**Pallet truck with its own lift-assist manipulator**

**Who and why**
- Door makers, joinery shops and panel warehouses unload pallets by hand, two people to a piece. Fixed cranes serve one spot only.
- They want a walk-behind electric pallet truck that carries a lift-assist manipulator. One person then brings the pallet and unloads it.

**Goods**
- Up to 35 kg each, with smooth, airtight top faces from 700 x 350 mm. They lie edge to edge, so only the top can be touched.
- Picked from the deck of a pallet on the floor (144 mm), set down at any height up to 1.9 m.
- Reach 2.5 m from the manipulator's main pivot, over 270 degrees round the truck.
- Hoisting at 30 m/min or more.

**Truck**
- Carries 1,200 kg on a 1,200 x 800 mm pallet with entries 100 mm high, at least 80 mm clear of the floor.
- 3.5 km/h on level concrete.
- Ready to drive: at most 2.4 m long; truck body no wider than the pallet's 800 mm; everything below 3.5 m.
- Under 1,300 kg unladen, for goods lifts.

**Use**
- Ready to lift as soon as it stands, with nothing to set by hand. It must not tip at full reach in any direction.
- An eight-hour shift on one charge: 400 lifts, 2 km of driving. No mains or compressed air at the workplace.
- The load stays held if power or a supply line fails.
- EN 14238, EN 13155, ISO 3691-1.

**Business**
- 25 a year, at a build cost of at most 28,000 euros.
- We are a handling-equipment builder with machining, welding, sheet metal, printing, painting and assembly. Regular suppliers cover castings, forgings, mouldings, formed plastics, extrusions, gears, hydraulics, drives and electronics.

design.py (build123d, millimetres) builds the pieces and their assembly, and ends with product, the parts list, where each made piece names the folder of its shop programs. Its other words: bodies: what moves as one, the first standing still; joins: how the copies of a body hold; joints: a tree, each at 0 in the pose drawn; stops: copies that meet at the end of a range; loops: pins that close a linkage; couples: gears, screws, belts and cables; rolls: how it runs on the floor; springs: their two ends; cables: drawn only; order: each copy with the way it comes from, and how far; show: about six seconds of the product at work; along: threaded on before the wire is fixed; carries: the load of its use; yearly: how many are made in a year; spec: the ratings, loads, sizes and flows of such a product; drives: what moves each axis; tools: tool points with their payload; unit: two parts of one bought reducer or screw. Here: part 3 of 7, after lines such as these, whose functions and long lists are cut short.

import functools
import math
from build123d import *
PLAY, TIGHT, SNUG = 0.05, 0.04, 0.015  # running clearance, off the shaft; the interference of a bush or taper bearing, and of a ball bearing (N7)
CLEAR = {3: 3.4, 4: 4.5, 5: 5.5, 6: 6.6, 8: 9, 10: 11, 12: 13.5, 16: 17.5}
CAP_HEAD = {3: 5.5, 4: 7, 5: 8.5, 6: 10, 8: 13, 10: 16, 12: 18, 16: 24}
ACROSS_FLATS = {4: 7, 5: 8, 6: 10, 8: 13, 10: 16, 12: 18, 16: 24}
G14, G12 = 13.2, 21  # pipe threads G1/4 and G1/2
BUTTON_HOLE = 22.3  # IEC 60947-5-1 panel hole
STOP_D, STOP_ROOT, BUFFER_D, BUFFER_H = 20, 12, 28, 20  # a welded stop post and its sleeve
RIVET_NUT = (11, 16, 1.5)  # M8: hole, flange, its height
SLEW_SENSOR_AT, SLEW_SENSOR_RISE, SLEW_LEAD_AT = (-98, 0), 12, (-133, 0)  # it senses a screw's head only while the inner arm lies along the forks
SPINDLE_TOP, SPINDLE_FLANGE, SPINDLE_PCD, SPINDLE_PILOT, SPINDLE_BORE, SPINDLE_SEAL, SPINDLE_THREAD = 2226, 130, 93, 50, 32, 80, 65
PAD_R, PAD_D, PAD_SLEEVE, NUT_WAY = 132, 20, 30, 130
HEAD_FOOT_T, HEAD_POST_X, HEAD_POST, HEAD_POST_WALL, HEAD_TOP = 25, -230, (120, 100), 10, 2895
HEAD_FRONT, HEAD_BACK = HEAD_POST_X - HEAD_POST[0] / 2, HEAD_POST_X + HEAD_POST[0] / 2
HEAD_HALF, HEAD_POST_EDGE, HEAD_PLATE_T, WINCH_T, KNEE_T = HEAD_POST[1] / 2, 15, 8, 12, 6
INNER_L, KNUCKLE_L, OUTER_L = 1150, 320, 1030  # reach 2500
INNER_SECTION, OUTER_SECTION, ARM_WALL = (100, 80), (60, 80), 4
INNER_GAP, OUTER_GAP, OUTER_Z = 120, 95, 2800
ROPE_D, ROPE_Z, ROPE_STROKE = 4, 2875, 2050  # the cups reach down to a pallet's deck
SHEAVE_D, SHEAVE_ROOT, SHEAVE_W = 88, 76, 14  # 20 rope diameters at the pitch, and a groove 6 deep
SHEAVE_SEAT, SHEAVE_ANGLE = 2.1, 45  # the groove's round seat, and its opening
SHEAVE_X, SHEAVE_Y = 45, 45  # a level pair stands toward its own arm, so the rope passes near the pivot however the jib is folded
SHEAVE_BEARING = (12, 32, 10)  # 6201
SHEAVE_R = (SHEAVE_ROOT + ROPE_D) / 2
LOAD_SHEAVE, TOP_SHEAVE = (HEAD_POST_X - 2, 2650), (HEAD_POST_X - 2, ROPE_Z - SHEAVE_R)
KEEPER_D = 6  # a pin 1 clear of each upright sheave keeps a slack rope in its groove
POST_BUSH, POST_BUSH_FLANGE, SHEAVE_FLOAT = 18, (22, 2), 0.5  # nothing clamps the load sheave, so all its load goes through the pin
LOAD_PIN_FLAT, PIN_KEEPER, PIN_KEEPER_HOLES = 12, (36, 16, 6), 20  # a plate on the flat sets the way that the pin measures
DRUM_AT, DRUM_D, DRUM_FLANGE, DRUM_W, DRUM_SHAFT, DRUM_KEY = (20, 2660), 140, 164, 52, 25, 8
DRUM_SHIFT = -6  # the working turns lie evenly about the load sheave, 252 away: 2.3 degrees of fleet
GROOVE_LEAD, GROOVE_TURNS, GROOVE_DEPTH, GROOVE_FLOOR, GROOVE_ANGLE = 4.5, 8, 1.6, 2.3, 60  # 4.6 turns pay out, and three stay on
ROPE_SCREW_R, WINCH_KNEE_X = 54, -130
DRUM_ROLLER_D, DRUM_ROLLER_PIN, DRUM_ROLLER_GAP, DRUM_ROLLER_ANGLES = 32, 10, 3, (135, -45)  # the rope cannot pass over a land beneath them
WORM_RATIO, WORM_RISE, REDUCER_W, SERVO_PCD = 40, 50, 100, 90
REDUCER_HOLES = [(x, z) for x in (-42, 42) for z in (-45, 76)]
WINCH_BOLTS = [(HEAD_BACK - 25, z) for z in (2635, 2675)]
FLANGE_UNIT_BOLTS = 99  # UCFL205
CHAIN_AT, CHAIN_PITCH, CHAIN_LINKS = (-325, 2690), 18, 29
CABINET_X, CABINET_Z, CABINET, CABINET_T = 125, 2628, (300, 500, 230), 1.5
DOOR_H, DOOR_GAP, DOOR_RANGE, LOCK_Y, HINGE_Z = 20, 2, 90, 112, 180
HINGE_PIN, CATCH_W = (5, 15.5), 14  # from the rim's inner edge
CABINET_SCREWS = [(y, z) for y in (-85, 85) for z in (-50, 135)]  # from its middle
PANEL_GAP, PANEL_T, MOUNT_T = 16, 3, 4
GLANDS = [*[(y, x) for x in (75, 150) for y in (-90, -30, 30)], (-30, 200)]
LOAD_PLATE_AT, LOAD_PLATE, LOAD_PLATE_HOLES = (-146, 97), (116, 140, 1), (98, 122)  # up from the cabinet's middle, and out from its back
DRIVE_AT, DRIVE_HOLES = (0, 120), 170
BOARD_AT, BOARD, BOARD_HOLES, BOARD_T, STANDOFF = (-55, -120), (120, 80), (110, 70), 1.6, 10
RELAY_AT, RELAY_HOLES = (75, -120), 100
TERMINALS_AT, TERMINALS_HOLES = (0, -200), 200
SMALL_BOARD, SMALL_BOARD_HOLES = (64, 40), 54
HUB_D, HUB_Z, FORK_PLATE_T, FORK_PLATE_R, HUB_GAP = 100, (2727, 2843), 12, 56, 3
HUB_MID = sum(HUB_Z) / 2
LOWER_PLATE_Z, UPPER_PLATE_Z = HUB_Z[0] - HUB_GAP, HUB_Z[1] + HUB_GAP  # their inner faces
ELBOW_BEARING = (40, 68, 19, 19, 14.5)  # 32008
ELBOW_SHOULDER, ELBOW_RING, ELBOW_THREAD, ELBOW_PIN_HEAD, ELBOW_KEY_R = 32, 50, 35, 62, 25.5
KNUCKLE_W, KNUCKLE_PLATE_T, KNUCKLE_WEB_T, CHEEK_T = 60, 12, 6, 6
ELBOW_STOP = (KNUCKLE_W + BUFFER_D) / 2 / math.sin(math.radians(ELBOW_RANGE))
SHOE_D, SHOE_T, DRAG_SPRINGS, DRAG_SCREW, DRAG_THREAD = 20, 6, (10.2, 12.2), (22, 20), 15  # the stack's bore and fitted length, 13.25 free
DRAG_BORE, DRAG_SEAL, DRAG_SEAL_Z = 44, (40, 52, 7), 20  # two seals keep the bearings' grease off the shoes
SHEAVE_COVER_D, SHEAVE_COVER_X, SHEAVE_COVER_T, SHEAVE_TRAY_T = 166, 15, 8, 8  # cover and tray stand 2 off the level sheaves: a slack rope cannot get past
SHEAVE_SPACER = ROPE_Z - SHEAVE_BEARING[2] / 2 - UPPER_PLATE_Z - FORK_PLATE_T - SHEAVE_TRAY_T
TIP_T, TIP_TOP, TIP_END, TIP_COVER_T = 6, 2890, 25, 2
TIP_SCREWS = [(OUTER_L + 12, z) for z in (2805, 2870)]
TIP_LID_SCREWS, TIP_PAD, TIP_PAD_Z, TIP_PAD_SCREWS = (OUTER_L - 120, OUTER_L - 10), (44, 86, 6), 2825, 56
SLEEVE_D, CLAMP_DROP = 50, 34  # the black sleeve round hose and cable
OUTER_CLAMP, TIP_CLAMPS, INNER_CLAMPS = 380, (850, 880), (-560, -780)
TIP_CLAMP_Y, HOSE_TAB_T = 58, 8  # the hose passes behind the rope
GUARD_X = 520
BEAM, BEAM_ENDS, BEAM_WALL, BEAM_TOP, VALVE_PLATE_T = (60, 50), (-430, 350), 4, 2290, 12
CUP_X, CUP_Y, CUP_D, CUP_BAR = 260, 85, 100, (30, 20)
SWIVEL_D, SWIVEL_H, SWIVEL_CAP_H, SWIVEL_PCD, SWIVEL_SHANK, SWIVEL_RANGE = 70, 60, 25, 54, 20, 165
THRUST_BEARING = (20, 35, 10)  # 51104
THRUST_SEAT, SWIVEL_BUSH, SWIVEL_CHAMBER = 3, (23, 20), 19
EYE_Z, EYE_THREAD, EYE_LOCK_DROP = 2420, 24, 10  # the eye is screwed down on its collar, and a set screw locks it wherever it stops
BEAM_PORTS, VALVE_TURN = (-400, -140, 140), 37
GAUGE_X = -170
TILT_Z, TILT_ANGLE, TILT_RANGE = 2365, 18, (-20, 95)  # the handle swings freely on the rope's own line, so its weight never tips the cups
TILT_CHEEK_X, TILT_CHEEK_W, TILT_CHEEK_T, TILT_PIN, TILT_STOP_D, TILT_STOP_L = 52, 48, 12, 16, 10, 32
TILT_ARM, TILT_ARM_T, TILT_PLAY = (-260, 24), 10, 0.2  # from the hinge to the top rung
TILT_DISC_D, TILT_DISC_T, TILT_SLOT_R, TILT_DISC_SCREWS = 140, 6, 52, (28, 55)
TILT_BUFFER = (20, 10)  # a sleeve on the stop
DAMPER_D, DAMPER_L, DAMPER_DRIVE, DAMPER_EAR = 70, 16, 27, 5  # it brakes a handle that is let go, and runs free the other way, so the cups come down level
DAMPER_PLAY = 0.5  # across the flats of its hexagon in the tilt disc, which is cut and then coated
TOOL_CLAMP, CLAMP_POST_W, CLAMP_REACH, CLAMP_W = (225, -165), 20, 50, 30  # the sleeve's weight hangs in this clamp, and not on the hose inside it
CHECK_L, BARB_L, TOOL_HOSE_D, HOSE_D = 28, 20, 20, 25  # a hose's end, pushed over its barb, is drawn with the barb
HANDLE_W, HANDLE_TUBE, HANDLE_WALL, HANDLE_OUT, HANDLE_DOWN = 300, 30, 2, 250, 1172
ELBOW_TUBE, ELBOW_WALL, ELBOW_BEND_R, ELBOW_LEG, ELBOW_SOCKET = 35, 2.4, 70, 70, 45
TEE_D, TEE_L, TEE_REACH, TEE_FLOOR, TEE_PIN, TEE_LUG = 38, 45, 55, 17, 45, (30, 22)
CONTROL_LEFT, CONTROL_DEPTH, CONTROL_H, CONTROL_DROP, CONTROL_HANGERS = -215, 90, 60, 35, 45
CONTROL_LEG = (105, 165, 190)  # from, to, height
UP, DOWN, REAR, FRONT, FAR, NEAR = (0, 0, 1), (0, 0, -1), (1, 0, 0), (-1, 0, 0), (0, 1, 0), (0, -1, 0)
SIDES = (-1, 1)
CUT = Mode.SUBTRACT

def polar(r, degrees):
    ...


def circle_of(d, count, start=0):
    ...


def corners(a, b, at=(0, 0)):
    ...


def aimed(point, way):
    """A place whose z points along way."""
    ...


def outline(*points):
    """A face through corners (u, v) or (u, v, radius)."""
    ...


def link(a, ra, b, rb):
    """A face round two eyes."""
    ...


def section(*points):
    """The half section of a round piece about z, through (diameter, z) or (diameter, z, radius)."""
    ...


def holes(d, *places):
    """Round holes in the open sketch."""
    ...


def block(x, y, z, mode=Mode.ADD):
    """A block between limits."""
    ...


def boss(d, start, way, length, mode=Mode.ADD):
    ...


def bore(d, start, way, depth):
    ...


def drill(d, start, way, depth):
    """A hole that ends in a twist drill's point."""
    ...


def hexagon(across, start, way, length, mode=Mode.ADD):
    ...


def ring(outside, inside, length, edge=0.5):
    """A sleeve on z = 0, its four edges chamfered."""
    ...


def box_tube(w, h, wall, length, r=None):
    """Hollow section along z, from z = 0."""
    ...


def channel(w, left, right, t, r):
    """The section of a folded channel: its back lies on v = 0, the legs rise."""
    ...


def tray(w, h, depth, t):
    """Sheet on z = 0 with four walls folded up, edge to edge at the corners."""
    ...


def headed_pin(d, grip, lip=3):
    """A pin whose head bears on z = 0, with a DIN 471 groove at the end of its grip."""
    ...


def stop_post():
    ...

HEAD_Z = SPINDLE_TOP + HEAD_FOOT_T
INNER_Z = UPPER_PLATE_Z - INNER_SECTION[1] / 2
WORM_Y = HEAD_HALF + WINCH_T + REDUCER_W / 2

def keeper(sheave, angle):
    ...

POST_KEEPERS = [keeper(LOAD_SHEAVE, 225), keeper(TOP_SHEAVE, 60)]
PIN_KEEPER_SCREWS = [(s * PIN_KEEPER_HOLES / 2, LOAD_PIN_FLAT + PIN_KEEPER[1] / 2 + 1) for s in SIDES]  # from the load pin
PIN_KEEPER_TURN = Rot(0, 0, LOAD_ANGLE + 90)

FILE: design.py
DRUM_ROLLERS = [polar((DRUM_D + DRUM_ROLLER_D) / 2 + DRUM_ROLLER_GAP, a) for a in DRUM_ROLLER_ANGLES]  # from the drum's axis


def make_head_foot():
    half = HEAD_HALF + 20
    with BuildPart() as plate:
        with BuildSketch():
            add(outline((HEAD_FRONT - 12, -half, 8), (60, -half, 40), (PAD_R + 25, -22, 12), (PAD_R + 25, 22, 12), (60, half, 40), (HEAD_FRONT - 12, half, 8)))
            holes(SPINDLE_PILOT + 0.4, (0, 0))
            holes(CLEAR[12], *circle_of(SPINDLE_PCD, 6))
            holes(12, (PAD_R, 0))
            holes(10, SLEW_SENSOR_AT)
        extrude(amount=HEAD_FOOT_T)
    return plate.part


def make_head_gusset():
    with BuildPart() as plate:
        with BuildSketch(Plane.XZ):
            add(outline((HEAD_FRONT + 20, 0), (45, 0), (45, 25, 8), (HEAD_BACK, 135, 30), (HEAD_FRONT + 20, 135, 10)))
        extrude(amount=HEAD_PLATE_T / 2, both=True)
    return plate.part


def make_head_post():
    with BuildPart() as post:
        add(box_tube(*HEAD_POST, HEAD_POST_WALL, HEAD_TOP - HEAD_Z, HEAD_POST_EDGE))
        with Locations((-HEAD_POST_X, 0, -HEAD_Z)):
            for d, places in ((POST_BUSH, (LOAD_SHEAVE, TOP_SHEAVE)), (10, WINCH_BOLTS), (KEEPER_D, POST_KEEPERS)):
                for x, z in places:
                    bore(d, (x, -HEAD_HALF, z), FAR, 2 * HEAD_HALF)
            for x, z, _ in [(PIN_KEEPER_TURN * Pos(*at)).position for at in PIN_KEEPER_SCREWS]:
                bore(5, (LOAD_SHEAVE[0] + x, HEAD_HALF, LOAD_SHEAVE[1] + z), NEAR, HEAD_POST_WALL + 2)
            bore(44, (HEAD_BACK, 0, LOAD_SHEAVE[1] - SHEAVE_R - 4), FRONT, HEAD_POST_WALL + 2)  # the rope comes in
            bore(16, (HEAD_FRONT, 0, ROPE_Z), REAR, HEAD_POST_WALL + 2)  # and leaves
    return post.part


def make_inner_arm():
    with BuildPart() as arm:  # along z from the post; y is up
        add(box_tube(*INNER_SECTION, ARM_WALL + 1, INNER_L + HEAD_FRONT - INNER_GAP - CHEEK_T))
        for x in INNER_CLAMPS:
            bore(RIVET_NUT[0], (-INNER_SECTION[0] / 2, 0, HEAD_FRONT - x), REAR, ARM_WALL + 2)
    return arm.part


def make_knee_plate():
    under = INNER_Z - INNER_SECTION[1] / 2
    with BuildPart() as plate:
        with BuildSketch(Plane.XZ):
            add(outline((HEAD_FRONT + 22, under + 40, 6), (HEAD_FRONT - 135, under + 40, 6), (HEAD_FRONT - 135, under), (HEAD_FRONT - 95, under - 8, 60), (CHAIN_AT[0] - 12, CHAIN_AT[1] - 6, 8), (HEAD_FRONT, under - 115), (HEAD_FRONT + 22, under - 115, 6)))
            holes(7, CHAIN_AT)
        extrude(amount=KNEE_T / 2, both=True)
    return plate.part


def make_chain():
    with BuildPart() as chain:  # for driving, its hook is snapped into the rope's eye and keeps the jib folded
        Torus(14, 1.3, rotation=(0, 90, 0))
        for k in range(CHAIN_LINKS):
            with BuildSketch(Plane(Pos(0, 0, -22.5 - k * CHAIN_PITCH) * Rot(0, 0, 90 * k) * Rot(90, 0, 0))):
                SlotOverall(CHAIN_PITCH + 4.6, 9, rotation=90)
                SlotOverall(CHAIN_PITCH - 0.4, 4, rotation=90, mode=CUT)
            extrude(amount=1.2, both=True)
        with BuildSketch(Plane(Pos(0, 0, -11.2 - CHAIN_LINKS * CHAIN_PITCH - 22) * Rot(0, 0, 90 * CHAIN_LINKS) * Rot(90, 0, 0))):  # snap hook
            SlotOverall(46, 20, rotation=90)
            SlotOverall(39, 13, rotation=90, mode=CUT)
        extrude(amount=1.75, both=True)
    return chain.part

def winch_plate(far):
    x, z = DRUM_AT
    with BuildPart() as plate:
        with BuildSketch(Plane.XZ):
            front, rear = HEAD_BACK - 42, CABINET_X - HEAD_PLATE_T
            add(outline((front, z - 45, 8), (WINCH_KNEE_X, z - 78, 20), (rear, z - 78), (rear, z + 95), (WINCH_KNEE_X - 10, z + 95, 20), (front, z + 35, 8)))
            holes(CLEAR[10], *WINCH_BOLTS)
            with Locations(DRUM_AT):
                holes(42, (0, 0))
                holes(DRUM_ROLLER_PIN, *DRUM_ROLLERS)
                if far:
                    holes(8, *[(z, -x) for x, z in REDUCER_HOLES])
                else:
                    holes(12, (0, -FLANGE_UNIT_BOLTS / 2), (0, FLANGE_UNIT_BOLTS / 2))
                    holes(14, (-ROPE_SCREW_R, 0))  # the driver reaches the rope's screw
        extrude(amount=WINCH_T / 2, both=True)
    return plate.part


def make_near_winch_plate():
    return winch_plate(False)


def make_far_winch_plate():
    return winch_plate(True)


def make_cabinet_bracket():
    with BuildPart() as plate:
        with BuildSketch(Plane.YZ):
            with Locations((0, sum(z for _, z in CABINET_SCREWS) / 4)):
                RectangleRounded(206, 220, 12)
            holes(8, *CABINET_SCREWS)
        extrude(amount=-HEAD_PLATE_T)
    return plate.part


DRUM_HALF = HEAD_HALF - 8
GROOVE_HALF, RELIEF_D = GROOVE_LEAD * GROOVE_TURNS / 2, DRUM_D - 4
ROPE_ANCHOR = (4.5, (0, -RELIEF_D / 2, 4 - DRUM_W / 2), FAR, 33)
DRUM_SEAT = Plane((0, DRUM_SHIFT, 0), x_dir=UP, z_dir=FAR).location  # on its shaft, the key uppermost


def drum_blank():
    w, d, f = DRUM_W / 2, DRUM_D, DRUM_FLANGE
    with BuildPart() as drum:
        revolve(section((DRUM_SHAFT + 1, -DRUM_HALF), (48, -DRUM_HALF), (50, 1 - DRUM_HALF), (50, -w - 6), (f - 2, -w - 6), (f, -w - 5), (f, -w), (RELIEF_D, -w), (RELIEF_D, -GROOVE_HALF), (d, -GROOVE_HALF),
                        (d, GROOVE_HALF), (RELIEF_D, GROOVE_HALF), (RELIEF_D, w), (f, w), (f, w + 5), (f - 2, w + 6),
                        (50, w + 6), (50, DRUM_HALF - 1), (48, DRUM_HALF), (DRUM_SHAFT + 1, DRUM_HALF), (DRUM_SHAFT, DRUM_HALF - 0.5), (DRUM_SHAFT, 0.5 - DRUM_HALF)))
    return drum.part


def groove_turn():
    """One turn of the rope's groove, a vee whose flanks and flat floor all touch the rope."""
    root, half, rise = DRUM_D - 2 * GROOVE_DEPTH, GROOVE_FLOOR / 2, GROOVE_DEPTH + 0.1
    mouth = half + rise * math.tan(math.radians(GROOVE_ANGLE / 2))
    profile = section((root, -half), (root + 2 * rise, -mouth), (root + 2 * rise, mouth), (root, half))
    return Solid.sweep(profile, Wire(Edge.make_helix(GROOVE_LEAD, GROOVE_LEAD, DRUM_D / 2)), is_frenet=True)


def make_drum():
    w = DRUM_W / 2
    with BuildPart() as drum:
        add(drum_blank())
        with Locations(*[(0, 0, k * GROOVE_LEAD - GROOVE_HALF) for k in range(-1, GROOVE_TURNS + 1)]):
            add(groove_turn(), mode=CUT)
        block((0, DRUM_SHAFT / 2 + 3.3), (-DRUM_KEY / 2, DRUM_KEY / 2), (-DRUM_HALF, DRUM_HALF), CUT)  # DIN 6885 keyway
        bore(6, (25, 0, -w - 11), FRONT, 12)  # set screw on the key
        drill(*ROPE_ANCHOR)  # the rope's end
        bore(6, (0, -ROPE_SCREW_R, -w - 6), UP, 15)  # and the screw that pinches it
    return drum.part


def make_drum_key():
    with BuildPart() as key:
        extrude(Plane.YZ.offset(DRUM_SHAFT / 2 - 4) * link((0, -36), DRUM_KEY / 2, (0, 30), DRUM_KEY / 2), amount=7)
    return key.part


def make_drum_roller():
    return ring(DRUM_ROLLER_D, DRUM_ROLLER_PIN + 0.2, DRUM_W - 1)  # it floats between the drum's flanges


def make_set_screw(d, length):
    with BuildPart() as screw:
        boss(d, (0, 0, 0), DOWN, length)
        hexagon(d / 2, (0, 0, 0), DOWN, d / 2, CUT)
    return screw.part


# The reducer and the limit switch lie about the drum's axis, which is y; the servo stands on its -x
REDUCER_Y, SERVO_X, SWITCH_SCREWS = HEAD_HALF + WINCH_T, -150, 76
SERVO_SCREWS = [(WORM_Y + y, WORM_RISE + z) for y, z in circle_of(SERVO_PCD, 4, 45)]


def make_reducer_case():
    with BuildPart() as case:
        extrude(Plane.XZ.offset(-REDUCER_Y) * outline((-58, -58, 14), (58, -58, 14), (58, 88, 12), (-58, 88, 12)), amount=-REDUCER_W)
        boss(72, (SERVO_X, WORM_Y, WORM_RISE), REAR, -56 - SERVO_X)  # coupling bell
        block((SERVO_X, SERVO_X + 16), (WORM_Y - 40, WORM_Y + 40), (WORM_RISE - 40, WORM_RISE + 40))  # servo flange
        bore(82, (0, WORM_Y - 13.1, 0), FAR, 26.2)
        bore(DRUM_SHAFT + PLAY, (0, REDUCER_Y, 0), FAR, REDUCER_W)
        bore(26.05, (SERVO_X, WORM_Y, WORM_RISE), REAR, 50 - SERVO_X)
        bore(70, (SERVO_X, WORM_Y, WORM_RISE), REAR, 4)
        for x, z in REDUCER_HOLES:
            bore(CLEAR[8], (x, REDUCER_Y, z), FAR, REDUCER_W)
        for y, z in SERVO_SCREWS:
            bore(5, (SERVO_X, y, z), REAR, 13)
        for s in SIDES:
            bore(5, (s * SWITCH_SCREWS / 2, REDUCER_Y + REDUCER_W, 0), NEAR, 12)
    return case.part


def make_reducer_output():
    with BuildPart() as shaft:  # the worm wheel on its keyed shaft
        boss(DRUM_SHAFT, (0, -REDUCER_Y - 38, 0), FAR, 2 * REDUCER_Y + 38 + REDUCER_W - 1)
        boss(73, (0, WORM_Y - 13, 0), FAR, 26)
        block((-2.5, 2.5), (REDUCER_Y + REDUCER_W - 12, REDUCER_Y + REDUCER_W), (-2.5, 2.5), CUT)
        with Locations(DRUM_SEAT):
            add(make_drum_key(), mode=CUT)
    return shaft.part


def make_reducer_worm():
    with BuildPart() as worm:
        boss(26, (SERVO_X + 4, WORM_Y, WORM_RISE), REAR, 45.9 - SERVO_X)
        bore(19, (SERVO_X + 4, WORM_Y, WORM_RISE), REAR, 34)
    return worm.part


def servo_block(start, length):
    with BuildPart() as part:
        with BuildSketch(Plane.XY.offset(start)):
            RectangleRounded(80, 80, 6)
            holes(22, *circle_of(SERVO_PCD + 11, 4, 45))
        extrude(amount=length)
    return part.part


def make_servo_stator():
    with BuildPart() as motor:  # 80 flange, 70 spigot, 19 shaft
        with BuildSketch():
            RectangleRounded(80, 80, 6)
            holes(CLEAR[5], *circle_of(SERVO_PCD, 4, 45))
        extrude(amount=8)
        add(servo_block(8, 112))
        boss(69.98, (0, 0, 0), DOWN, 3)
        bore(19.05, (0, 0, -3), UP, 123)
        bore(45, (0, 0, 16), UP, 90)
        block((-12, 12), (40, 56), (70, 100))  # power socket
    return motor.part


def make_servo_rotor():
    with BuildPart() as rotor:
        revolve(section((0, -35), (19, -35), (19, 16.1), (44, 16.1), (44, 105.9), (19, 105.9), (19, 126), (56, 126), (56, 132), (12, 132), (12, 172), (0, 172)))
    return rotor.part


def make_servo_brake():
    with BuildPart() as brake:
        add(servo_block(120, 42))
        bore(20, (0, 0, 120), UP, 42)
        bore(60, (0, 0, 125.9), UP, 6.2)
    return brake.part


def make_servo_encoder():
    with BuildPart() as encoder:
        revolve(section((0, 173), (14, 173), (14, 162), (68, 162), (68, 195, 6), (0, 195)))
        block((-9, 9), (30, 48), (168, 188))  # signal socket
    return encoder.part


def make_limit_switch():
    with BuildPart() as unit:
        with BuildSketch():
            SlotCenterToCenter(SWITCH_SCREWS, 18)
            holes(CLEAR[5], *[(s * SWITCH_SCREWS / 2, 0) for s in SIDES])
        extrude(amount=4)
        revolve(section((0, 0), (56, 0), (56, 50, 6), (0, 50)))
        bore(8.05, (0, 0, 0), UP, 30)
    return unit.part


def make_limit_switch_shaft():
    with BuildPart() as shaft:  # its square end is driven by the reducer
        boss(8, (0, 0, -1), UP, 30.9)
        block((-2.5, 2.5), (-2.5, 2.5), (-1, -11))
    return shaft.part


def make_flange_unit():
    with BuildPart() as housing:  # UCFL205
        with BuildSketch():
            for s in SIDES:
                add(link((0, 0), 34, (s * FLANGE_UNIT_BOLTS / 2, 0), 15.5))
            holes(CLEAR[12], (-FLANGE_UNIT_BOLTS / 2, 0), (FLANGE_UNIT_BOLTS / 2, 0))
        extrude(amount=13)
        boss(66, (0, 0, 0), UP, 27)
        Hole(17.05)
    return housing.part


def make_flange_insert():
    with BuildPart() as insert:
        add(ring(34, DRUM_SHAFT, 36))
        bore(6, (0, 0, 31.5), REAR, 17)
    return insert.part


def make_sheave():
    w, seat, slant = SHEAVE_W / 2, SHEAVE_BEARING[1] - SNUG, math.radians(SHEAVE_ANGLE / 2)
    vee = SHEAVE_ROOT - 2 * SHEAVE_SEAT * (1 / math.sin(slant) - 1)  # where the flanks would meet
    mouth = (SHEAVE_D - vee) / 2 * math.tan(slant)
    with BuildPart() as sheave:  # where it lies level, its shoulder is uppermost
        revolve(section((seat - 4, w), (SHEAVE_D, w), (SHEAVE_D, mouth), (vee, 0, SHEAVE_SEAT), (SHEAVE_D, -mouth), (SHEAVE_D, -w), (seat + 1, -w), (seat, 0.5 - w),
                        (seat, SHEAVE_BEARING[2] / 2), (seat - 4, SHEAVE_BEARING[2] / 2)))
    return sheave.part


def make_post_spacer():
    (flange, t), d, end = POST_BUSH_FLANGE, POST_BUSH + TIGHT, SHEAVE_BEARING[2] / 2 + SHEAVE_FLOAT - HEAD_HALF
    with BuildPart() as bush:  # pressed into the post from outside, up to its flange at z = 0
        revolve(section((12.6, t), (flange - 0.6, t), (flange, t - 0.3), (flange, 0), (d, 0), (d, -HEAD_POST_WALL - 2), (d - 0.3, -HEAD_POST_WALL - 3), (d - 0.3, end + 0.5), (d - 1.3, end),
                        (12.6, end), (12, end + 0.3), (12, t - 0.3)))
    return bush.part


def make_tip_spacer():
    return ring(18, 12.5, OUTER_SECTION[0] / 2 - SHEAVE_BEARING[2] / 2, 0.3)


def make_sheave_spacer():
    return ring(18, 12.5, SHEAVE_SPACER, 0.3)


POST_GRIP = 2 * (HEAD_HALF + POST_BUSH_FLANGE[1])
LOAD_PIN_L = POST_GRIP + 0.3  # its nut seats on the shoulder, and leaves this end play


def make_load_pin():
    d = SHEAVE_BEARING[0] - 0.02
    with BuildPart() as pin:
        revolve(section((0, 22), (34, 22, 3), (34, 0), (d, 0), (d, -LOAD_PIN_L), (10, -LOAD_PIN_L), (10, -LOAD_PIN_L - 15), (0, -LOAD_PIN_L - 15)))
        block((LOAD_PIN_FLAT, 17), (-17, 17), (0, 22), CUT)
        with Locations(*[(0, 0, s * (SHEAVE_BEARING[2] / 2 + 1.5) - POST_GRIP / 2 - 1.5) for s in SIDES]):  # its gauges lie under these two grooves
            add(ring(d + 1, d - 1, 3, 0), mode=CUT)
    return pin.part


def make_pin_keeper():
    w, h, t = PIN_KEEPER
    with BuildPart() as plate:
        with BuildSketch():
            with Locations((0, LOAD_PIN_FLAT + 0.1 + h / 2)):
                RectangleRounded(w, h, 2)
            holes(CLEAR[5], *PIN_KEEPER_SCREWS)
        extrude(amount=-t)
    return plate.part


# ---------------------------------------------------------------- cabinet: x across, y up, z out of its back
LOAD_PLATE_SCREWS = corners(*LOAD_PLATE_HOLES, LOAD_PLATE_AT)


def make_cabinet():
    with BuildPart() as box:
        add(tray(*CABINET, CABINET_T))
        for at in CABINET_SCREWS:
            bore(CLEAR[8], (*at, 0), UP, CABINET_T)
        for x, z in GLANDS:
            bore(20.4, (x, -CABINET[1] / 2, z), FAR, CABINET_T)
        for y, z in LOAD_PLATE_SCREWS:
            bore(2.4, (-CABINET[0] / 2, y, z), REAR, CABINET_T)
    return box.part


def make_load_plate():
    with BuildPart() as plate:
        with BuildSketch(Plane.YZ):
            with Locations(LOAD_PLATE_AT):
                RectangleRounded(*LOAD_PLATE[:2], 4)
            holes(3.2, *LOAD_PLATE_SCREWS)
        extrude(amount=-LOAD_PLATE[2])
    return plate.part


def make_cabinet_door():
    with BuildPart() as door:
        add(tray(*CABINET[:2], DOOR_H, CABINET_T))
        bore(BUTTON_HOLE, (-LOCK_Y, 0, 0), UP, CABINET_T)
    return door.part


def make_door_catch():
    with BuildPart() as tab:
        with BuildSketch():
            add(outline((0, -20), (0, 20), (-CATCH_W, 20, 4), (-CATCH_W, -20, 4)))
        extrude(amount=PANEL_T)
    return tab.part


def make_hinge_leaf():
    x, z = HINGE_PIN
    with BuildPart() as leaf:  # a gooseneck on the cabinet's wall; the door's rim swings in under it, and stops against it
        extrude(Plane.XZ * outline((0, -36), (4, -36), (4, -9), (28, -9), (28, z + 3.5), (x, z + 3.5), (x, z - x), (22, z - x), (22, -1), (0, -1)), amount=20)
        boss(9, (x, -20, z), FAR, 20)
        boss(5, (x, 0, z), FAR, 18)
    return leaf.part


def make_hinge_eye():
    x, z = HINGE_PIN
    with BuildPart() as leaf:
        block((x, 30), (0.1, 20), (z, DOOR_GAP + DOOR_H - CABINET_T))
        boss(9, (x, 0.1, z), FAR, 19.9)
        bore(5.1, (x, 0, z), FAR, 20)
    return leaf.part


def make_door_buffer():
    with BuildPart() as buffer:
        boss(10, (0, 0, 0), UP, DOOR_GAP + DOOR_H - CABINET_T)
    return buffer.part


LOCK_L = DOOR_H + DOOR_GAP + PANEL_T


def make_door_lock():
    with BuildPart() as lock:
        with BuildSketch():
            RectangleRounded(28, 46, 5)
        extrude(amount=5)
        boss(22, (0, 0, 0), DOWN, LOCK_L - 0.1)
        bore(16.1, (0, 0, 5), DOWN, 4)
        Hole(6.05)
    return lock.part


def make_lock_insert():
    with BuildPart() as insert:
        revolve(section((0, 4), (16, 4), (16, 1.05), (12, 1.05), (12, -LOCK_L), (6, -LOCK_L), (6, 10 - LOCK_L), (0, 10 - LOCK_L)))
        block((-5, 5), (-1, 1), (2, 4), CUT)
    return insert.part


def make_lock_cam():
    with BuildPart() as cam:
        with BuildSketch():
            add(link((0, 0), 10, (25, 0), 7))
            holes(CLEAR[6], (0, 0))
        extrude(amount=-3)
    return cam.part


DRIVE_SCREWS = [(DRIVE_AT[0], DRIVE_AT[1] + s * DRIVE_HOLES / 2) for s in SIDES]
RELAY_SCREWS = [(RELAY_AT[0], RELAY_AT[1] + s * RELAY_HOLES / 2) for s in SIDES]
TERMINAL_SCREWS = [(TERMINALS_AT[0] + s * TERMINALS_HOLES / 2, TERMINALS_AT[1]) for s in SIDES]
BOARD_SCREWS = corners(*BOARD_HOLES, BOARD_AT)


def make_mounting_panel():
    with BuildPart() as panel:
        with BuildSketch():
            RectangleRounded(CABINET[0] - 50, CABINET[1] - 50, 6)
            holes(CLEAR[8], *CABINET_SCREWS)
            holes(4, *DRIVE_SCREWS, *RELAY_SCREWS, *TERMINAL_SCREWS)
            holes(3, *BOARD_SCREWS)
        extrude(amount=MOUNT_T)
    return panel.part


def make_panel_spacer():
    with BuildPart() as post:  # its stud holds the cabinet on the bracket, before the panel goes in
        hexagon(17, (0, 0, 0), UP, PANEL_GAP)
        boss(8, (0, 0, 0), DOWN, 10)
        bore(8, (0, 0, PANEL_GAP), DOWN, 12)
    return post.part


def panel_unit(w, span, depth):
    """A housed unit on a foot with two holes along y."""
    with BuildPart() as unit:
        with BuildSketch():
            RectangleRounded(w, span + 14, 3)
            holes(CLEAR[4], (0, -span / 2), (0, span / 2))
        extrude(amount=4)
        block((-w / 2, w / 2), (8 - span / 2, span / 2 - 8), (4, depth))
    return unit.part


def make_servo_drive():
    with BuildPart() as unit:
        add(panel_unit(70, DRIVE_HOLES, 130))
        with Locations((0, 0, 136)), GridLocations(30, 50, 2, 3):  # supply, motor and brake, encoder, stop, bus and limit sockets
            Box(18, 36, 12)
    return unit.part


def make_safety_relay():
    return panel_unit(45, RELAY_HOLES, 110)


def make_terminal_strip():
    with BuildPart() as strip:
        add(panel_unit(36, TERMINALS_HOLES, 40))
        with Locations((0, 0, 40)), GridLocations(18, 12, 2, 14):
            Cylinder(3, 12, mode=CUT)
    return strip.part


def make_standoff():
    with BuildPart() as post:
        hexagon(5.5, (0, 0, 0), UP, STANDOFF)
        boss(3, (0, 0, 0), DOWN, 6)
        bore(3, (0, 0, STANDOFF), DOWN, 7)
    return post.part


def make_io_board():
    with BuildPart() as board:
        with BuildSketch():
            Rectangle(*BOARD)
            holes(3.2, *corners(*BOARD_HOLES))
        extrude(amount=BOARD_T)
    return board.part


def make_input_board():
    with BuildPart() as board:
        with BuildSketch():
            Rectangle(*SMALL_BOARD)
            holes(3.2, (-SMALL_BOARD_HOLES / 2, 0), (SMALL_BOARD_HOLES / 2, 0))
        extrude(amount=BOARD_T)
    return board.part


# ---------------------------------------------------------------- elbow: the pivot is z, the arm lies along x
ELBOW_CONE = ELBOW_SHOULDER + ELBOW_BEARING[2]  # the cones' backs, from the hub's middle
ELBOW_NUT_Z = LOWER_PLATE_Z - FORK_PLATE_T - 2
PLATE_TOP = UPPER_PLATE_Z + FORK_PLATE_T
SHEAVE_PAIR = [(SHEAVE_X, s * SHEAVE_Y) for s in SIDES]


def fork_plate(section_w, gap, upper):
    half, end = section_w / 2 + CHEEK_T, gap + (85 if upper else 50)
    with BuildPart() as plate:
        with BuildSketch():
            add(outline((0, -half), (end, -half, 5), (end, half, 5), (0, half)))
            Circle(FORK_PLATE_R)
            if upper:
                add(link(SHEAVE_PAIR[0], 15, SHEAVE_PAIR[1], 15))
                holes(ELBOW_BEARING[0], (0, 0))
                holes(12, *SHEAVE_PAIR)
                holes(5, (ELBOW_KEY_R, 0))
            else:
                holes(ELBOW_RING, (0, 0))
                holes(STOP_D + 0.3, (ELBOW_STOP, 0))
        extrude(amount=FORK_PLATE_T if upper else -FORK_PLATE_T)
    return plate.part


def make_inner_upper_plate():
    return fork_plate(INNER_SECTION[0], INNER_GAP, True)


def make_inner_lower_plate():
    return fork_plate(INNER_SECTION[0], INNER_GAP, False)


def make_outer_upper_plate():
    return fork_plate(OUTER_SECTION[0], OUTER_GAP, True)


def make_outer_lower_plate():
    return fork_plate(OUTER_SECTION[0], OUTER_GAP, False)


def make_elbow_stop():
    return stop_post()


def arm_end(w):
    with BuildPart() as plate:  # closes the tube, and takes the lower plate's side load
        with BuildSketch(Plane.YZ):
            add(outline((-w / 2, LOWER_PLATE_Z), (w / 2, LOWER_PLATE_Z), (w / 2, UPPER_PLATE_Z), (-w / 2, UPPER_PLATE_Z)))
        extrude(amount=CHEEK_T)
    return plate.part


def make_inner_arm_end():
    return arm_end(INNER_SECTION[0])


def make_outer_arm_end():
    return arm_end(OUTER_SECTION[0])


def make_elbow_cheek():
    with BuildPart() as cheek:
        with BuildSketch(Plane.XZ):
            add(outline((0, LOWER_PLATE_Z), (85, LOWER_PLATE_Z, 60), (135, OUTER_Z - 22, 20), (135, OUTER_Z + 32, 6), (100, UPPER_PLATE_Z, 10), (0, UPPER_PLATE_Z)))
        extrude(amount=CHEEK_T / 2, both=True)
    return cheek.part


def make_elbow_hub(stock=0):
    """Stock is left in the bearing seats until they are bored, after welding."""
    h, seat = (HUB_Z[1] - HUB_Z[0]) / 2, ELBOW_BEARING[1] - TIGHT
    rough, lead, mouth = seat - stock, 1 + stock / 2, ELBOW_SHOULDER - 3
    steps = [(seat - 8, ELBOW_SHOULDER), (seat - 8, mouth), (DRAG_SEAL[1] + 2, mouth), (DRAG_SEAL[1], mouth - 1), (DRAG_SEAL[1], DRAG_SEAL_Z), (DRAG_BORE, DRAG_SEAL_Z)]
    with BuildPart() as hub:
        revolve(section((seat + 2, -h), (HUB_D - 2, -h), (HUB_D, 1 - h), (HUB_D, h - 1), (HUB_D - 2, h), (seat + 2, h), (rough, h - lead), (rough, ELBOW_SHOULDER),
                        *steps, *[(d, -z) for d, z in reversed(steps)], (rough, -ELBOW_SHOULDER), (rough, lead - h)))
        for s in SIDES:
            bore(DRAG_SCREW[0], (0, s * HUB_D / 2, 0), (0, -s, 0), DRAG_THREAD)
            bore(SHOE_D + 0.5, (0, s * HUB_D / 2, 0), (0, -s, 0), HUB_D / 2)
    return hub.part


def make_drag_shoe():
    d = ELBOW_BEARING[0] - 0.02
    with BuildPart() as shoe:  # the pin's axis is x
        boss(SHOE_D, (0, 0, 0), UP, ELBOW_BEARING[0] / 2 + SHOE_T)
        bore(d, (-SHOE_D, 0, 0), REAR, 2 * SHOE_D)
    return shoe.part


def make_drag_springs():
    return ring(SHOE_D, *DRAG_SPRINGS, 0)  # the discs are drawn as one sleeve


def make_knuckle_plate():
    with BuildPart() as plate:
        with BuildSketch():
            Rectangle(KNUCKLE_L, KNUCKLE_W, align=(Align.MIN, Align.CENTER))
            holes(HUB_D, (0, 0), (KNUCKLE_L, 0))
        extrude(amount=KNUCKLE_PLATE_T / 2, both=True)
    return plate.part


KNUCKLE_PLATE_Z = (HUB_Z[1] - HUB_Z[0] - KNUCKLE_PLATE_T) / 2 - 6
KNUCKLE_WEB_Y = KNUCKLE_W / 2 - KNUCKLE_WEB_T / 2 - 6


def make_knuckle_web():
    with BuildPart() as plate:
        with BuildSketch(Plane.XZ):
            Rectangle(KNUCKLE_L - 2 * math.ceil(math.sqrt((HUB_D / 2) ** 2 - (KNUCKLE_WEB_Y - KNUCKLE_WEB_T / 2) ** 2) * 10) / 10, 2 * KNUCKLE_PLATE_Z - KNUCKLE_PLATE_T)
        extrude(amount=KNUCKLE_WEB_T / 2, both=True)
    return plate.part


ELBOW_PIN_L = PLATE_TOP - ELBOW_NUT_Z + 13


def make_elbow_pin():
    d, end, relief = ELBOW_BEARING[0] - 0.02, -ELBOW_PIN_L, ELBOW_NUT_Z - PLATE_TOP + 6
    with BuildPart() as pin:  # its head bears on z = 0
        revolve(section((0, 6), (ELBOW_PIN_HEAD - 2, 6), (ELBOW_PIN_HEAD, 5), (ELBOW_PIN_HEAD, 0), (d, 0), (d, relief + 1), (d - 2, relief), (ELBOW_THREAD - 2.4, relief), (ELBOW_THREAD - 2.4, relief - 3),
                        (ELBOW_THREAD, relief - 3), (ELBOW_THREAD, end + 1.2), (ELBOW_THREAD - 2.4, end), (0, end)))
        bore(5, (ELBOW_KEY_R, 0, 0), UP, 6)  # a spring pin keeps it from turning with the drag shoes
    return pin.part


def make_elbow_ring():
    return ring(ELBOW_RING - 0.04, ELBOW_BEARING[0] + 0.1, UPPER_PLATE_Z - HUB_MID - ELBOW_CONE)


def make_elbow_sleeve():
    return ring(ELBOW_RING - 0.04, ELBOW_BEARING[0] + 0.02, HUB_MID - ELBOW_CONE - ELBOW_NUT_Z)


def make_sheave_cover():
    with BuildPart() as cover:
        with BuildSketch():
            with Locations((SHEAVE_COVER_X, 0)):
                Circle(SHEAVE_COVER_D / 2)
            holes(CLEAR[12], *SHEAVE_PAIR)
        extrude(amount=SHEAVE_COVER_T)
    return cover.part


def make_sheave_tray():
    with BuildPart() as tray_plate:
        with BuildSketch():
            with Locations((SHEAVE_COVER_X, 0)):
                Circle(SHEAVE_COVER_D / 2)
            holes(ELBOW_PIN_HEAD + 1, (0, 0))
            holes(12.5, *SHEAVE_PAIR)
        extrude(amount=SHEAVE_TRAY_T)
    return tray_plate.part


# ---------------------------------------------------------------- outer arm
OUTER_BOTTOM, OUTER_TOP = OUTER_Z - OUTER_SECTION[1] / 2, OUTER_Z + OUTER_SECTION[1] / 2
TIP_SHEAVE = (OUTER_L - SHEAVE_R, ROPE_Z - SHEAVE_R)
GUIDE_SCREWS = [(OUTER_L - 22, OUTER_BOTTOM + 10), (OUTER_L - 50, OUTER_BOTTOM + 10)]
TIP_KEEPER = keeper(TIP_SHEAVE, 70)
OUTER_START, OUTER_END = OUTER_GAP + CHEEK_T, OUTER_L - 100


def make_outer_arm():
    with BuildPart() as arm:  # along z from the elbow; y is up
        add(box_tube(*OUTER_SECTION, ARM_WALL, OUTER_END - OUTER_START))
        bore(RIVET_NUT[0], (0, -OUTER_SECTION[1] / 2, OUTER_CLAMP - OUTER_START), FAR, ARM_WALL + 2)
    return arm.part


def make_tip_cheek():
    with BuildPart() as cheek:
        with BuildSketch(Plane.XZ):
            add(outline((OUTER_L - 300, OUTER_BOTTOM, 5), (OUTER_L + TIP_END, OUTER_BOTTOM, 5), (OUTER_L + TIP_END, TIP_TOP, 5), (OUTER_L - 175, TIP_TOP, 60), (OUTER_L - 300, OUTER_TOP + 12, 10)))
            holes(12.5, TIP_SHEAVE)
            holes(KEEPER_D, TIP_KEEPER)
            holes(5, *TIP_SCREWS)
            holes(CLEAR[5], *GUIDE_SCREWS)
        extrude(amount=TIP_T / 2, both=True)
        for x in TIP_LID_SCREWS:
            bore(3, (x, 0, TIP_TOP), DOWN, 7)
    return cheek.part


TIP_COVER_X = OUTER_L + TIP_END + 18
TIP_HALF = OUTER_SECTION[0] / 2 + TIP_T
TIP_LID_HOLES = [(x, s * (TIP_HALF - TIP_T / 2)) for x in TIP_LID_SCREWS for s in SIDES]
TIP_PAD_HOLES = [(0, TIP_PAD_Z + s * TIP_PAD_SCREWS / 2) for s in SIDES]


def make_tip_cover():
    w = OUTER_SECTION[0] + 2 * (TIP_T + TIP_COVER_T)
    with BuildPart() as cover:
        with BuildSketch(Plane((TIP_COVER_X, 0, OUTER_BOTTOM + 4), x_dir=FAR, z_dir=UP)):
            add(channel(w, 42, 42, TIP_COVER_T, 8))
        extrude(amount=TIP_TOP - OUTER_BOTTOM - 4)
        for x, z in TIP_SCREWS:
            bore(CLEAR[5], (x, -w / 2, z), FAR, w)
        for y, z in TIP_PAD_HOLES:
            bore(3.5, (TIP_COVER_X, y, z), FRONT, TIP_COVER_T)
    return cover.part


def make_tip_lid():
    front, half = TIP_LID_SCREWS[0] - 30, TIP_HALF + TIP_COVER_T
    with BuildPart() as lid:
        with BuildSketch():
            add(outline((front, -half, 3), (TIP_COVER_X, -half, 10), (TIP_COVER_X, half, 10), (front, half, 3)))
            holes(CLEAR[3], *TIP_LID_HOLES)
        extrude(amount=TIP_COVER_T)
    return lid.part


def make_tip_pad():
    w, h, t = TIP_PAD
    with BuildPart() as pad:  # it takes the knock when the tip is swung against something
        with BuildSketch(Plane.YZ):
            with Locations((0, TIP_PAD_Z)):
                SlotOverall(h, w, rotation=90)
            holes(CLEAR[4], *TIP_PAD_HOLES)
        extrude(amount=t)
    return pad.part


def make_hose_tab():
    front, rear, edge = TIP_CLAMPS[0] - 16, TIP_CLAMPS[1] + 16, TIP_CLAMP_Y + 16
    with BuildPart() as tab:
        with BuildSketch():
            add(outline((front, TIP_HALF), (rear, TIP_HALF), (rear, edge, 8), (front, edge, 8)))
            holes(8, *[(x, TIP_CLAMP_Y) for x in TIP_CLAMPS])
        extrude(amount=HOSE_TAB_T)
    return tab.part


def make_rope_guide():
    w = OUTER_SECTION[0]
    with BuildPart() as guide:
        block((OUTER_L - 62, OUTER_L + 18), (-w / 2, w / 2), (OUTER_BOTTOM, OUTER_BOTTOM + 20))
        bore(12, (OUTER_L, 0, OUTER_BOTTOM), UP, 20)
        for (x, z), s in [(at, s) for at in GUIDE_SCREWS for s in SIDES]:
            bore(5, (x, s * w / 2, z), (0, -s, 0), 21)
    return guide.part


def make_hose_rest():
    with BuildPart() as plate:  # the hose loop is hung on it for driving
        with BuildSketch():
            add(outline((GUARD_X - 55, 20, 6), (GUARD_X - 55, -30), (GUARD_X - 10, -165, 6), (GUARD_X + 55, -30), (GUARD_X + 55, 20, 6)))
        extrude(amount=ARM_WALL)
    return plate.part


# ---------------------------------------------------------------- tool: the rope is z, the handle lies toward -y
BEAM_Z, BEAM_BOTTOM = BEAM_TOP - BEAM[1] / 2, BEAM_TOP - BEAM[1]
CUP_BARS = (-CUP_X, 0, CUP_X)
SWIVEL_TOP = BEAM_TOP + SWIVEL_H + SWIVEL_CAP_H
THRUST_Z = BEAM_TOP + SWIVEL_H + THRUST_SEAT - THRUST_BEARING[2]
SWIVEL_STOP_R = 5 / math.sin(math.radians(180 - SWIVEL_RANGE))
TILT_ARM_X = TILT_CHEEK_X + TILT_CHEEK_T / 2 + TILT_PLAY  # the arms' inner faces
TILT_GRIP = TILT_CHEEK_T + TILT_ARM_T + 2 * TILT_PLAY


def make_beam():
    with BuildPart() as beam:  # the vacuum manifold, along z; y is up
        with Locations((0, 0, BEAM_ENDS[0])):
            add(box_tube(*BEAM, BEAM_WALL, BEAM_ENDS[1] - BEAM_ENDS[0], 5))
        for z in BEAM_PORTS:
            bore(G14, (-BEAM[0] / 2, 0, z), REAR, BEAM[0])
        bore(G14, (0, BEAM[1] / 2, GAUGE_X), NEAR, BEAM_WALL + 2)
    return beam.part


CLAMP_POST_L, CLAMP_Z = BEAM[0] / 2 - TOOL_CLAMP[1] - CLAMP_REACH, BEAM_BOTTOM - CLAMP_POST_W / 2


def make_clamp_post():
    with BuildPart() as post:  # welded under the beam, so that no screw hole opens the manifold
        Box(CLAMP_POST_W, CLAMP_POST_W, CLAMP_POST_L, align=(Align.CENTER, Align.CENTER, Align.MIN))
        bore(8, (0, 0, CLAMP_POST_L), DOWN, 22)
    return post.part


def make_clamp_stud():
    with BuildPart() as pivot:
        hexagon(17, (0, 0, 0), UP, 6)
        revolve(section((0, -20), (8, -20), (8, 0), (10, 0), (10, 14), (14, 14), (14, 17), (0, 17)))
    return pivot.part


def make_swivel_clamp():
    start = (-CLAMP_W / 2, 0, CLAMP_REACH)
    with BuildPart() as clamp:  # the sleeve runs along x
        boss(SLEEVE_D + 7, start, REAR, CLAMP_W)
        revolve(section((10.1, 6.1), (20, 6.1), (20, CLAMP_REACH), (0, CLAMP_REACH), (0, 17.1), (14.2, 17.1), (14.2, 13.9), (10.1, 13.9)))
        bore(SLEEVE_D, start, REAR, CLAMP_W)
    return clamp.part


def make_beam_end():
    with BuildPart() as plate:
        with BuildSketch(Plane.YZ):
            RectangleRounded(BEAM[0] - 3, BEAM[1] - 3, 4)
        extrude(amount=-BEAM_WALL)
    return plate.part


def make_valve_plate():
    with BuildPart() as plate:
        with BuildSketch(Plane.YZ):
            RectangleRounded(BEAM[0] - 3, BEAM[1] - 3, 4)
            holes(G12, (0, 0))  # G1/2
        extrude(amount=VALVE_PLATE_T)
    return plate.part


def make_cup_bar():
    with BuildPart() as bar:
        Box(CUP_BAR[0], 2 * CUP_Y + 34, CUP_BAR[1], align=(Align.CENTER, Align.CENTER, Align.MAX))
        with GridLocations(1, 2 * CUP_Y, 1, 2):
            Hole(G14 / 2)
    return bar.part


def make_cup():
    with BuildPart() as cup:
        revolve(section((6, 9), (G14, 9), (G14, 0), (22, 0), (22, -14), (42, -14), (46, -28), (CUP_D, -50), (CUP_D - 3, -52), (40, -36), (6, -34)))
    return cup.part


def make_push_in_elbow():
    with BuildPart() as elbow:  # the tube leaves along x
        boss(G14, (0, 0, 0), DOWN, 7)
        hexagon(17, (0, 0, 0), UP, 6)
        boss(14, (0, 0, 6), UP, 17)
        boss(13, (0, 0, 15), REAR, 22)
        bore(6, (0, 0, -7), UP, 25)
        bore(8.1, (0, 0, 15), REAR, 22)
    return elbow.part


def make_vacuum_valve():
    with BuildPart() as valve:
        boss(G12, (0, 0, 0), DOWN, 10)
        hexagon(27, (0, 0, 0), UP, 8)
        block((-24, 24), (-22, 22), (8, 52))
        boss(30, (0, 22, 30), FAR, 36)  # coil
        boss(20, (0, 0, 52), UP, 22)  # vacuum switch
        bore(14, (0, 0, -10), UP, 47)
        bore(13, (0, 0, 30), NEAR, 22)
        bore(G12, (0, -22, 30), FAR, 12)  # suction port
    return valve.part


def make_check_valve():
    with BuildPart() as valve:  # it keeps the cups' vacuum if the hose fails; its flap is left out
        boss(G12, (0, 0, 0), DOWN, 10)
        hexagon(27, (0, 0, 0), UP, CHECK_L)
        boss(TOOL_HOSE_D, (0, 0, CHECK_L), UP, BARB_L)
        Hole(5.5)
    return valve.part

def make_vacuum_gauge():
    with BuildPart() as gauge:  # its display faces the operator, along -y
        boss(G14, (0, 0, 0), DOWN, 7)
        hexagon(17, (0, 0, 0), UP, 5)
        with BuildSketch(Plane.XY.offset(5)):
            RectangleRounded(96, 44, 6)
        extrude(amount=26)
        block((-38, 14), (-22, -21), (10, 26), CUT)
        bore(12, (30, -22, 18), FAR, 3)  # sounder
        bore(4, (0, 0, -7), UP, 12)
    return gauge.part


def make_swivel_base():
    d, h = SWIVEL_D, SWIVEL_H
    with BuildPart() as base:
        revolve(section((0, 0), (44, 0), (44, 14), (d, 30), (d, h - 0.5), (d - 1, h), (39, h), (38, h - 0.5), (38, h - SWIVEL_CHAMBER), (0, h - SWIVEL_CHAMBER)))
        for x, y in circle_of(SWIVEL_PCD, 4, 45):
            bore(6, (x, y, h), DOWN, 16)
    return base.part


def make_swivel_cap():
    d, h, bush, seat = SWIVEL_D, SWIVEL_CAP_H, SWIVEL_BUSH[0], THRUST_BEARING[1] + PLAY
    with BuildPart() as cap:
        revolve(section((seat + 1, 0), (d - 1, 0), (d, 0.5), (d, h - 1), (d - 2, h), (bush + 1, h), (bush, h - 0.5), (bush, THRUST_SEAT), (seat, THRUST_SEAT), (seat, 0.5)))
        with Locations((0, 0, h)), PolarLocations(SWIVEL_PCD / 2, 4, 45):
            CounterBoreHole(CLEAR[6] / 2, 5.5, 7)
        bore(5, (0, SWIVEL_STOP_R, h), DOWN, 12)
    return cap.part


STOP_PIN_Z = SWIVEL_TOP + 8  # in the solid, below the eye's thread


def make_swivel_spindle():
    d, h = SWIVEL_SHANK - 0.03, EYE_Z - THRUST_Z
    with BuildPart() as spindle:
        revolve(section((0, -11.5), (33, -11.5), (35, -10.5), (35, 0), (d, 0), (d, h - 0.5), (d - 1, h), (12, h), (12, h - EYE_THREAD), (0, h - EYE_THREAD)))
        bore(5, (0, -d / 2, STOP_PIN_Z - THRUST_Z), FAR, d)
        bore(4, (0, -d / 2, h - EYE_LOCK_DROP), FAR, d / 2)
    return spindle.part


def make_thrust_washer(upper):
    inside, outside, width = THRUST_BEARING
    return ring(outside, inside + (1 if upper else 0), width / 2, 0)


def make_dowel(d, length):
    with BuildPart() as pin:
        boss(d, (0, 0, 0), UP, length)
    return pin.part


def make_thimble():
    with BuildPart() as thimble:
        with Locations(aimed((0, 0, 0), REAR)):
            Torus(12, 3)
        boss(10, (0, 0, 12), UP, 42)  # ferrule
    return thimble.part


def make_tilt_cheek():
    r = TILT_CHEEK_W / 2
    with BuildPart() as cheek:
        with BuildSketch(Plane.YZ):
            add(outline((-r, BEAM_TOP), (r, BEAM_TOP), (r, TILT_Z + r, r - 1), (-r, TILT_Z + r, r - 1)))
            holes(TILT_PIN + 2, (0, TILT_Z))
            holes(TILT_STOP_D, (0, TILT_Z - TILT_SLOT_R))
        extrude(amount=TILT_CHEEK_T / 2, both=True)
    return cheek.part


# ---------------------------------------------------------------- handle: x is its tilt axis
TILT_DISC_HOLES = [tuple(Vector(*TILT_ARM).normalized() * r)[:2] for r in TILT_DISC_SCREWS]


def make_tilt_arm():
    with BuildPart() as arm:
        with BuildSketch(Plane.YZ):
            add(link((0, 0), 20, TILT_ARM, 24))
            holes(TILT_PIN, (0, 0))
            holes(HANDLE_TUBE + 0.3, TILT_ARM)
            holes(6, *TILT_DISC_HOLES)
        extrude(amount=TILT_ARM_T / 2, both=True)
    return arm.part


def make_tilt_axle():
    with BuildPart() as pin:  # tight in the arm, and free in the cheek's bush
        add(headed_pin(TILT_PIN, TILT_GRIP))
        revolve(section((0, 0), (TILT_PIN + TIGHT, 0), (TILT_PIN + TIGHT, 2 - TILT_ARM_T), (TILT_PIN - PLAY, -TILT_ARM_T), (0, -TILT_ARM_T)))
        bore(6, (0, 0, 4), DOWN, 12)  # for the damper's screw
    return pin.part


def make_tilt_disc():
    play, (low, high) = math.degrees(0.2 / TILT_SLOT_R), (270 - TILT_ANGLE + a for a in TILT_RANGE)
    with BuildPart() as disc:
        with BuildSketch(Plane.YZ):
            Circle(TILT_DISC_D / 2)
            RegularPolygon((DAMPER_DRIVE + DAMPER_PLAY) / 2, 6, major_radius=False, mode=CUT)
            holes(CLEAR[6], *TILT_DISC_HOLES)
            SlotArc(Edge.make_circle(TILT_SLOT_R, start_angle=low + play, end_angle=high - play), TILT_BUFFER[0] + 0.4, mode=CUT)  # its ends are the stops
        extrude(amount=TILT_DISC_T)
    return disc.part


def make_tilt_stop():
    with BuildPart() as pin:  # ISO 8735, m6
        boss(TILT_STOP_D + 0.01, (0, 0, 0), DOWN, TILT_STOP_L)
        bore(6, (0, 0, 0), DOWN, 10)
    return pin.part


def make_tilt_buffer():
    return ring(TILT_BUFFER[0], TILT_STOP_D - 0.4, TILT_BUFFER[1], 0)  # stretched over the stop


DAMPER_FOOT = TILT_BUFFER[1] + 0.1  # from the tilt arm's face


def make_damper_case():
    low, high = DAMPER_FOOT, DAMPER_FOOT + DAMPER_L
    with BuildPart() as case:  # its ear is screwed to the end of the tilt stop
        with BuildSketch(Plane.XY.offset(low)):
            add(link((0, 0), 24, (0, -TILT_SLOT_R), 11))
            holes(CLEAR[6], (0, -TILT_SLOT_R))
            holes(DAMPER_D - 10, (0, 0))
        extrude(amount=DAMPER_EAR)
        revolve(section((24.05, low), (DAMPER_D, low), (DAMPER_D, high, 3), (24.05, high), (24.05, high - 3.9), (50, high - 3.9), (50, low + 5.9), (24.05, low + 5.9)))
    return case.part


def make_damper_rotor():
    low, high = DAMPER_FOOT, DAMPER_FOOT + DAMPER_L
    with BuildPart() as rotor:  # its hexagon lies in the tilt disc, round the axle's head
        hexagon(DAMPER_DRIVE, (0, 0, 0.2), UP, low - 0.4)
        revolve(section((0, low - 1), (24, low - 1), (24, low + 6), (49, low + 6), (49, high - 4), (24, high - 4), (24, high), (0, high)))
        bore(TILT_PIN + 6.2, (0, 0, 0), UP, 4)
        bore(CLEAR[6], (0, 0, 0), UP, high)
    return rotor.part


def handle_tube(length):
    return ring(HANDLE_TUBE, HANDLE_TUBE - 2 * HANDLE_WALL, length, 0)


TOP_RUNG_L, RUNG_L = HANDLE_W + TEE_L, HANDLE_W - 2 * TEE_FLOOR
RAIL_IN = ELBOW_BEND_R + ELBOW_LEG - ELBOW_SOCKET  # from the corner to a tube's end
RIVET_AT = ELBOW_BEND_R + ELBOW_LEG - 20


def make_top_rung():
    return handle_tube(TOP_RUNG_L)


def make_rung():
    with BuildPart() as rung:
        add(handle_tube(RUNG_L))
    return rung.part


def make_bottom_rung():
    with BuildPart() as rung:
        add(handle_tube(RUNG_L))
        for s in SIDES:
            bore(CLEAR[6], (0, -HANDLE_TUBE / 2, RUNG_L / 2 + s * CONTROL_HANGERS), FAR, HANDLE_TUBE)
    return rung.part


def rail(length):
    with BuildPart() as tube:
        add(handle_tube(length))
        bore(3.3, (0, 0, RIVET_AT - RAIL_IN), REAR, HANDLE_TUBE)
    return tube.part


def make_short_rail():
    with BuildPart() as tube:
        add(rail(HANDLE_OUT - RAIL_IN - TEE_FLOOR))
        bore(3.3, (0, 0, HANDLE_OUT - RAIL_IN - TEE_PIN), NEAR, HANDLE_TUBE)
    return tube.part


def make_long_rail():
    return rail(HANDLE_DOWN - RAIL_IN + TEE_L / 2)


def make_rail_elbow():
    reach = ELBOW_BEND_R + ELBOW_LEG
    with BuildPart() as elbow:  # its corner is the origin
        with BuildLine() as path:
            FilletPolyline((0, reach, 0), (0, 0, 0), (0, 0, -reach), radius=ELBOW_BEND_R)
        with BuildSketch(Plane((0, reach, 0), z_dir=NEAR)):
            Circle(ELBOW_TUBE / 2)
            Circle(ELBOW_TUBE / 2 - ELBOW_WALL, mode=CUT)
        sweep(path=path.line)
        for at in ((0, RIVET_AT, 0), (0, 0, -RIVET_AT)):
            bore(4.5, at, REAR, ELBOW_TUBE)
    return elbow.part


def make_tee():
    with BuildPart() as tee:  # runs along z, branches along x
        Cylinder(TEE_D / 2, TEE_L)
        boss(TEE_D - 1, (0, 0, 0), REAR, TEE_REACH)
        for s in SIDES:  # its halves are drawn together by a screw and nut on each side
            extrude(Plane.XZ * link((TEE_LUG[0], 0), 9, (TEE_LUG[0], s * TEE_LUG[1]), 6), amount=7, both=True)
            boss(CAP_HEAD[5], (TEE_LUG[0], 7, s * TEE_LUG[1]), FAR, 5)
            hexagon(ACROSS_FLATS[5], (TEE_LUG[0], -7, s * TEE_LUG[1]), NEAR, 4)
        block((TEE_FLOOR + 3, TEE_REACH), (-0.5, 0.5), (-31, 31), CUT)
        for s in SIDES:
            boss(5, (TEE_LUG[0], -7, s * TEE_LUG[1]), FAR, 14)
        Hole(HANDLE_TUBE / 2)
        bore(HANDLE_TUBE, (TEE_FLOOR, 0, 0), REAR, TEE_REACH)
        bore(CLEAR[4], (TEE_PIN, 0, 0), NEAR, TEE_D)
    return tee.part


def make_tube_cap():
    d = HANDLE_TUBE - 2 * HANDLE_WALL + 0.08
    with BuildPart() as cap:
        revolve(section((0, 3), (HANDLE_TUBE, 3, 2), (HANDLE_TUBE, 0), (d, 0), (d, -6), (d - 1, -7), (d - 4, -7), (d - 4, 0), (0, 0)))
    return cap.part


CONTROL_FRONT, CONTROL_BACK = -55, CONTROL_DEPTH - 55
CONTROL_BOARD = (-5, -30)


def control_outline(inset=0):
    (a, b, drop), left, r = CONTROL_LEG, CONTROL_LEFT + inset, 8 - inset
    return outline((left, -inset, r), (left, inset - CONTROL_H, r), (a + inset, inset - CONTROL_H, 4 + inset), (a + inset, inset - drop, r), (b - inset, inset - drop, r), (b - inset, -inset, r))
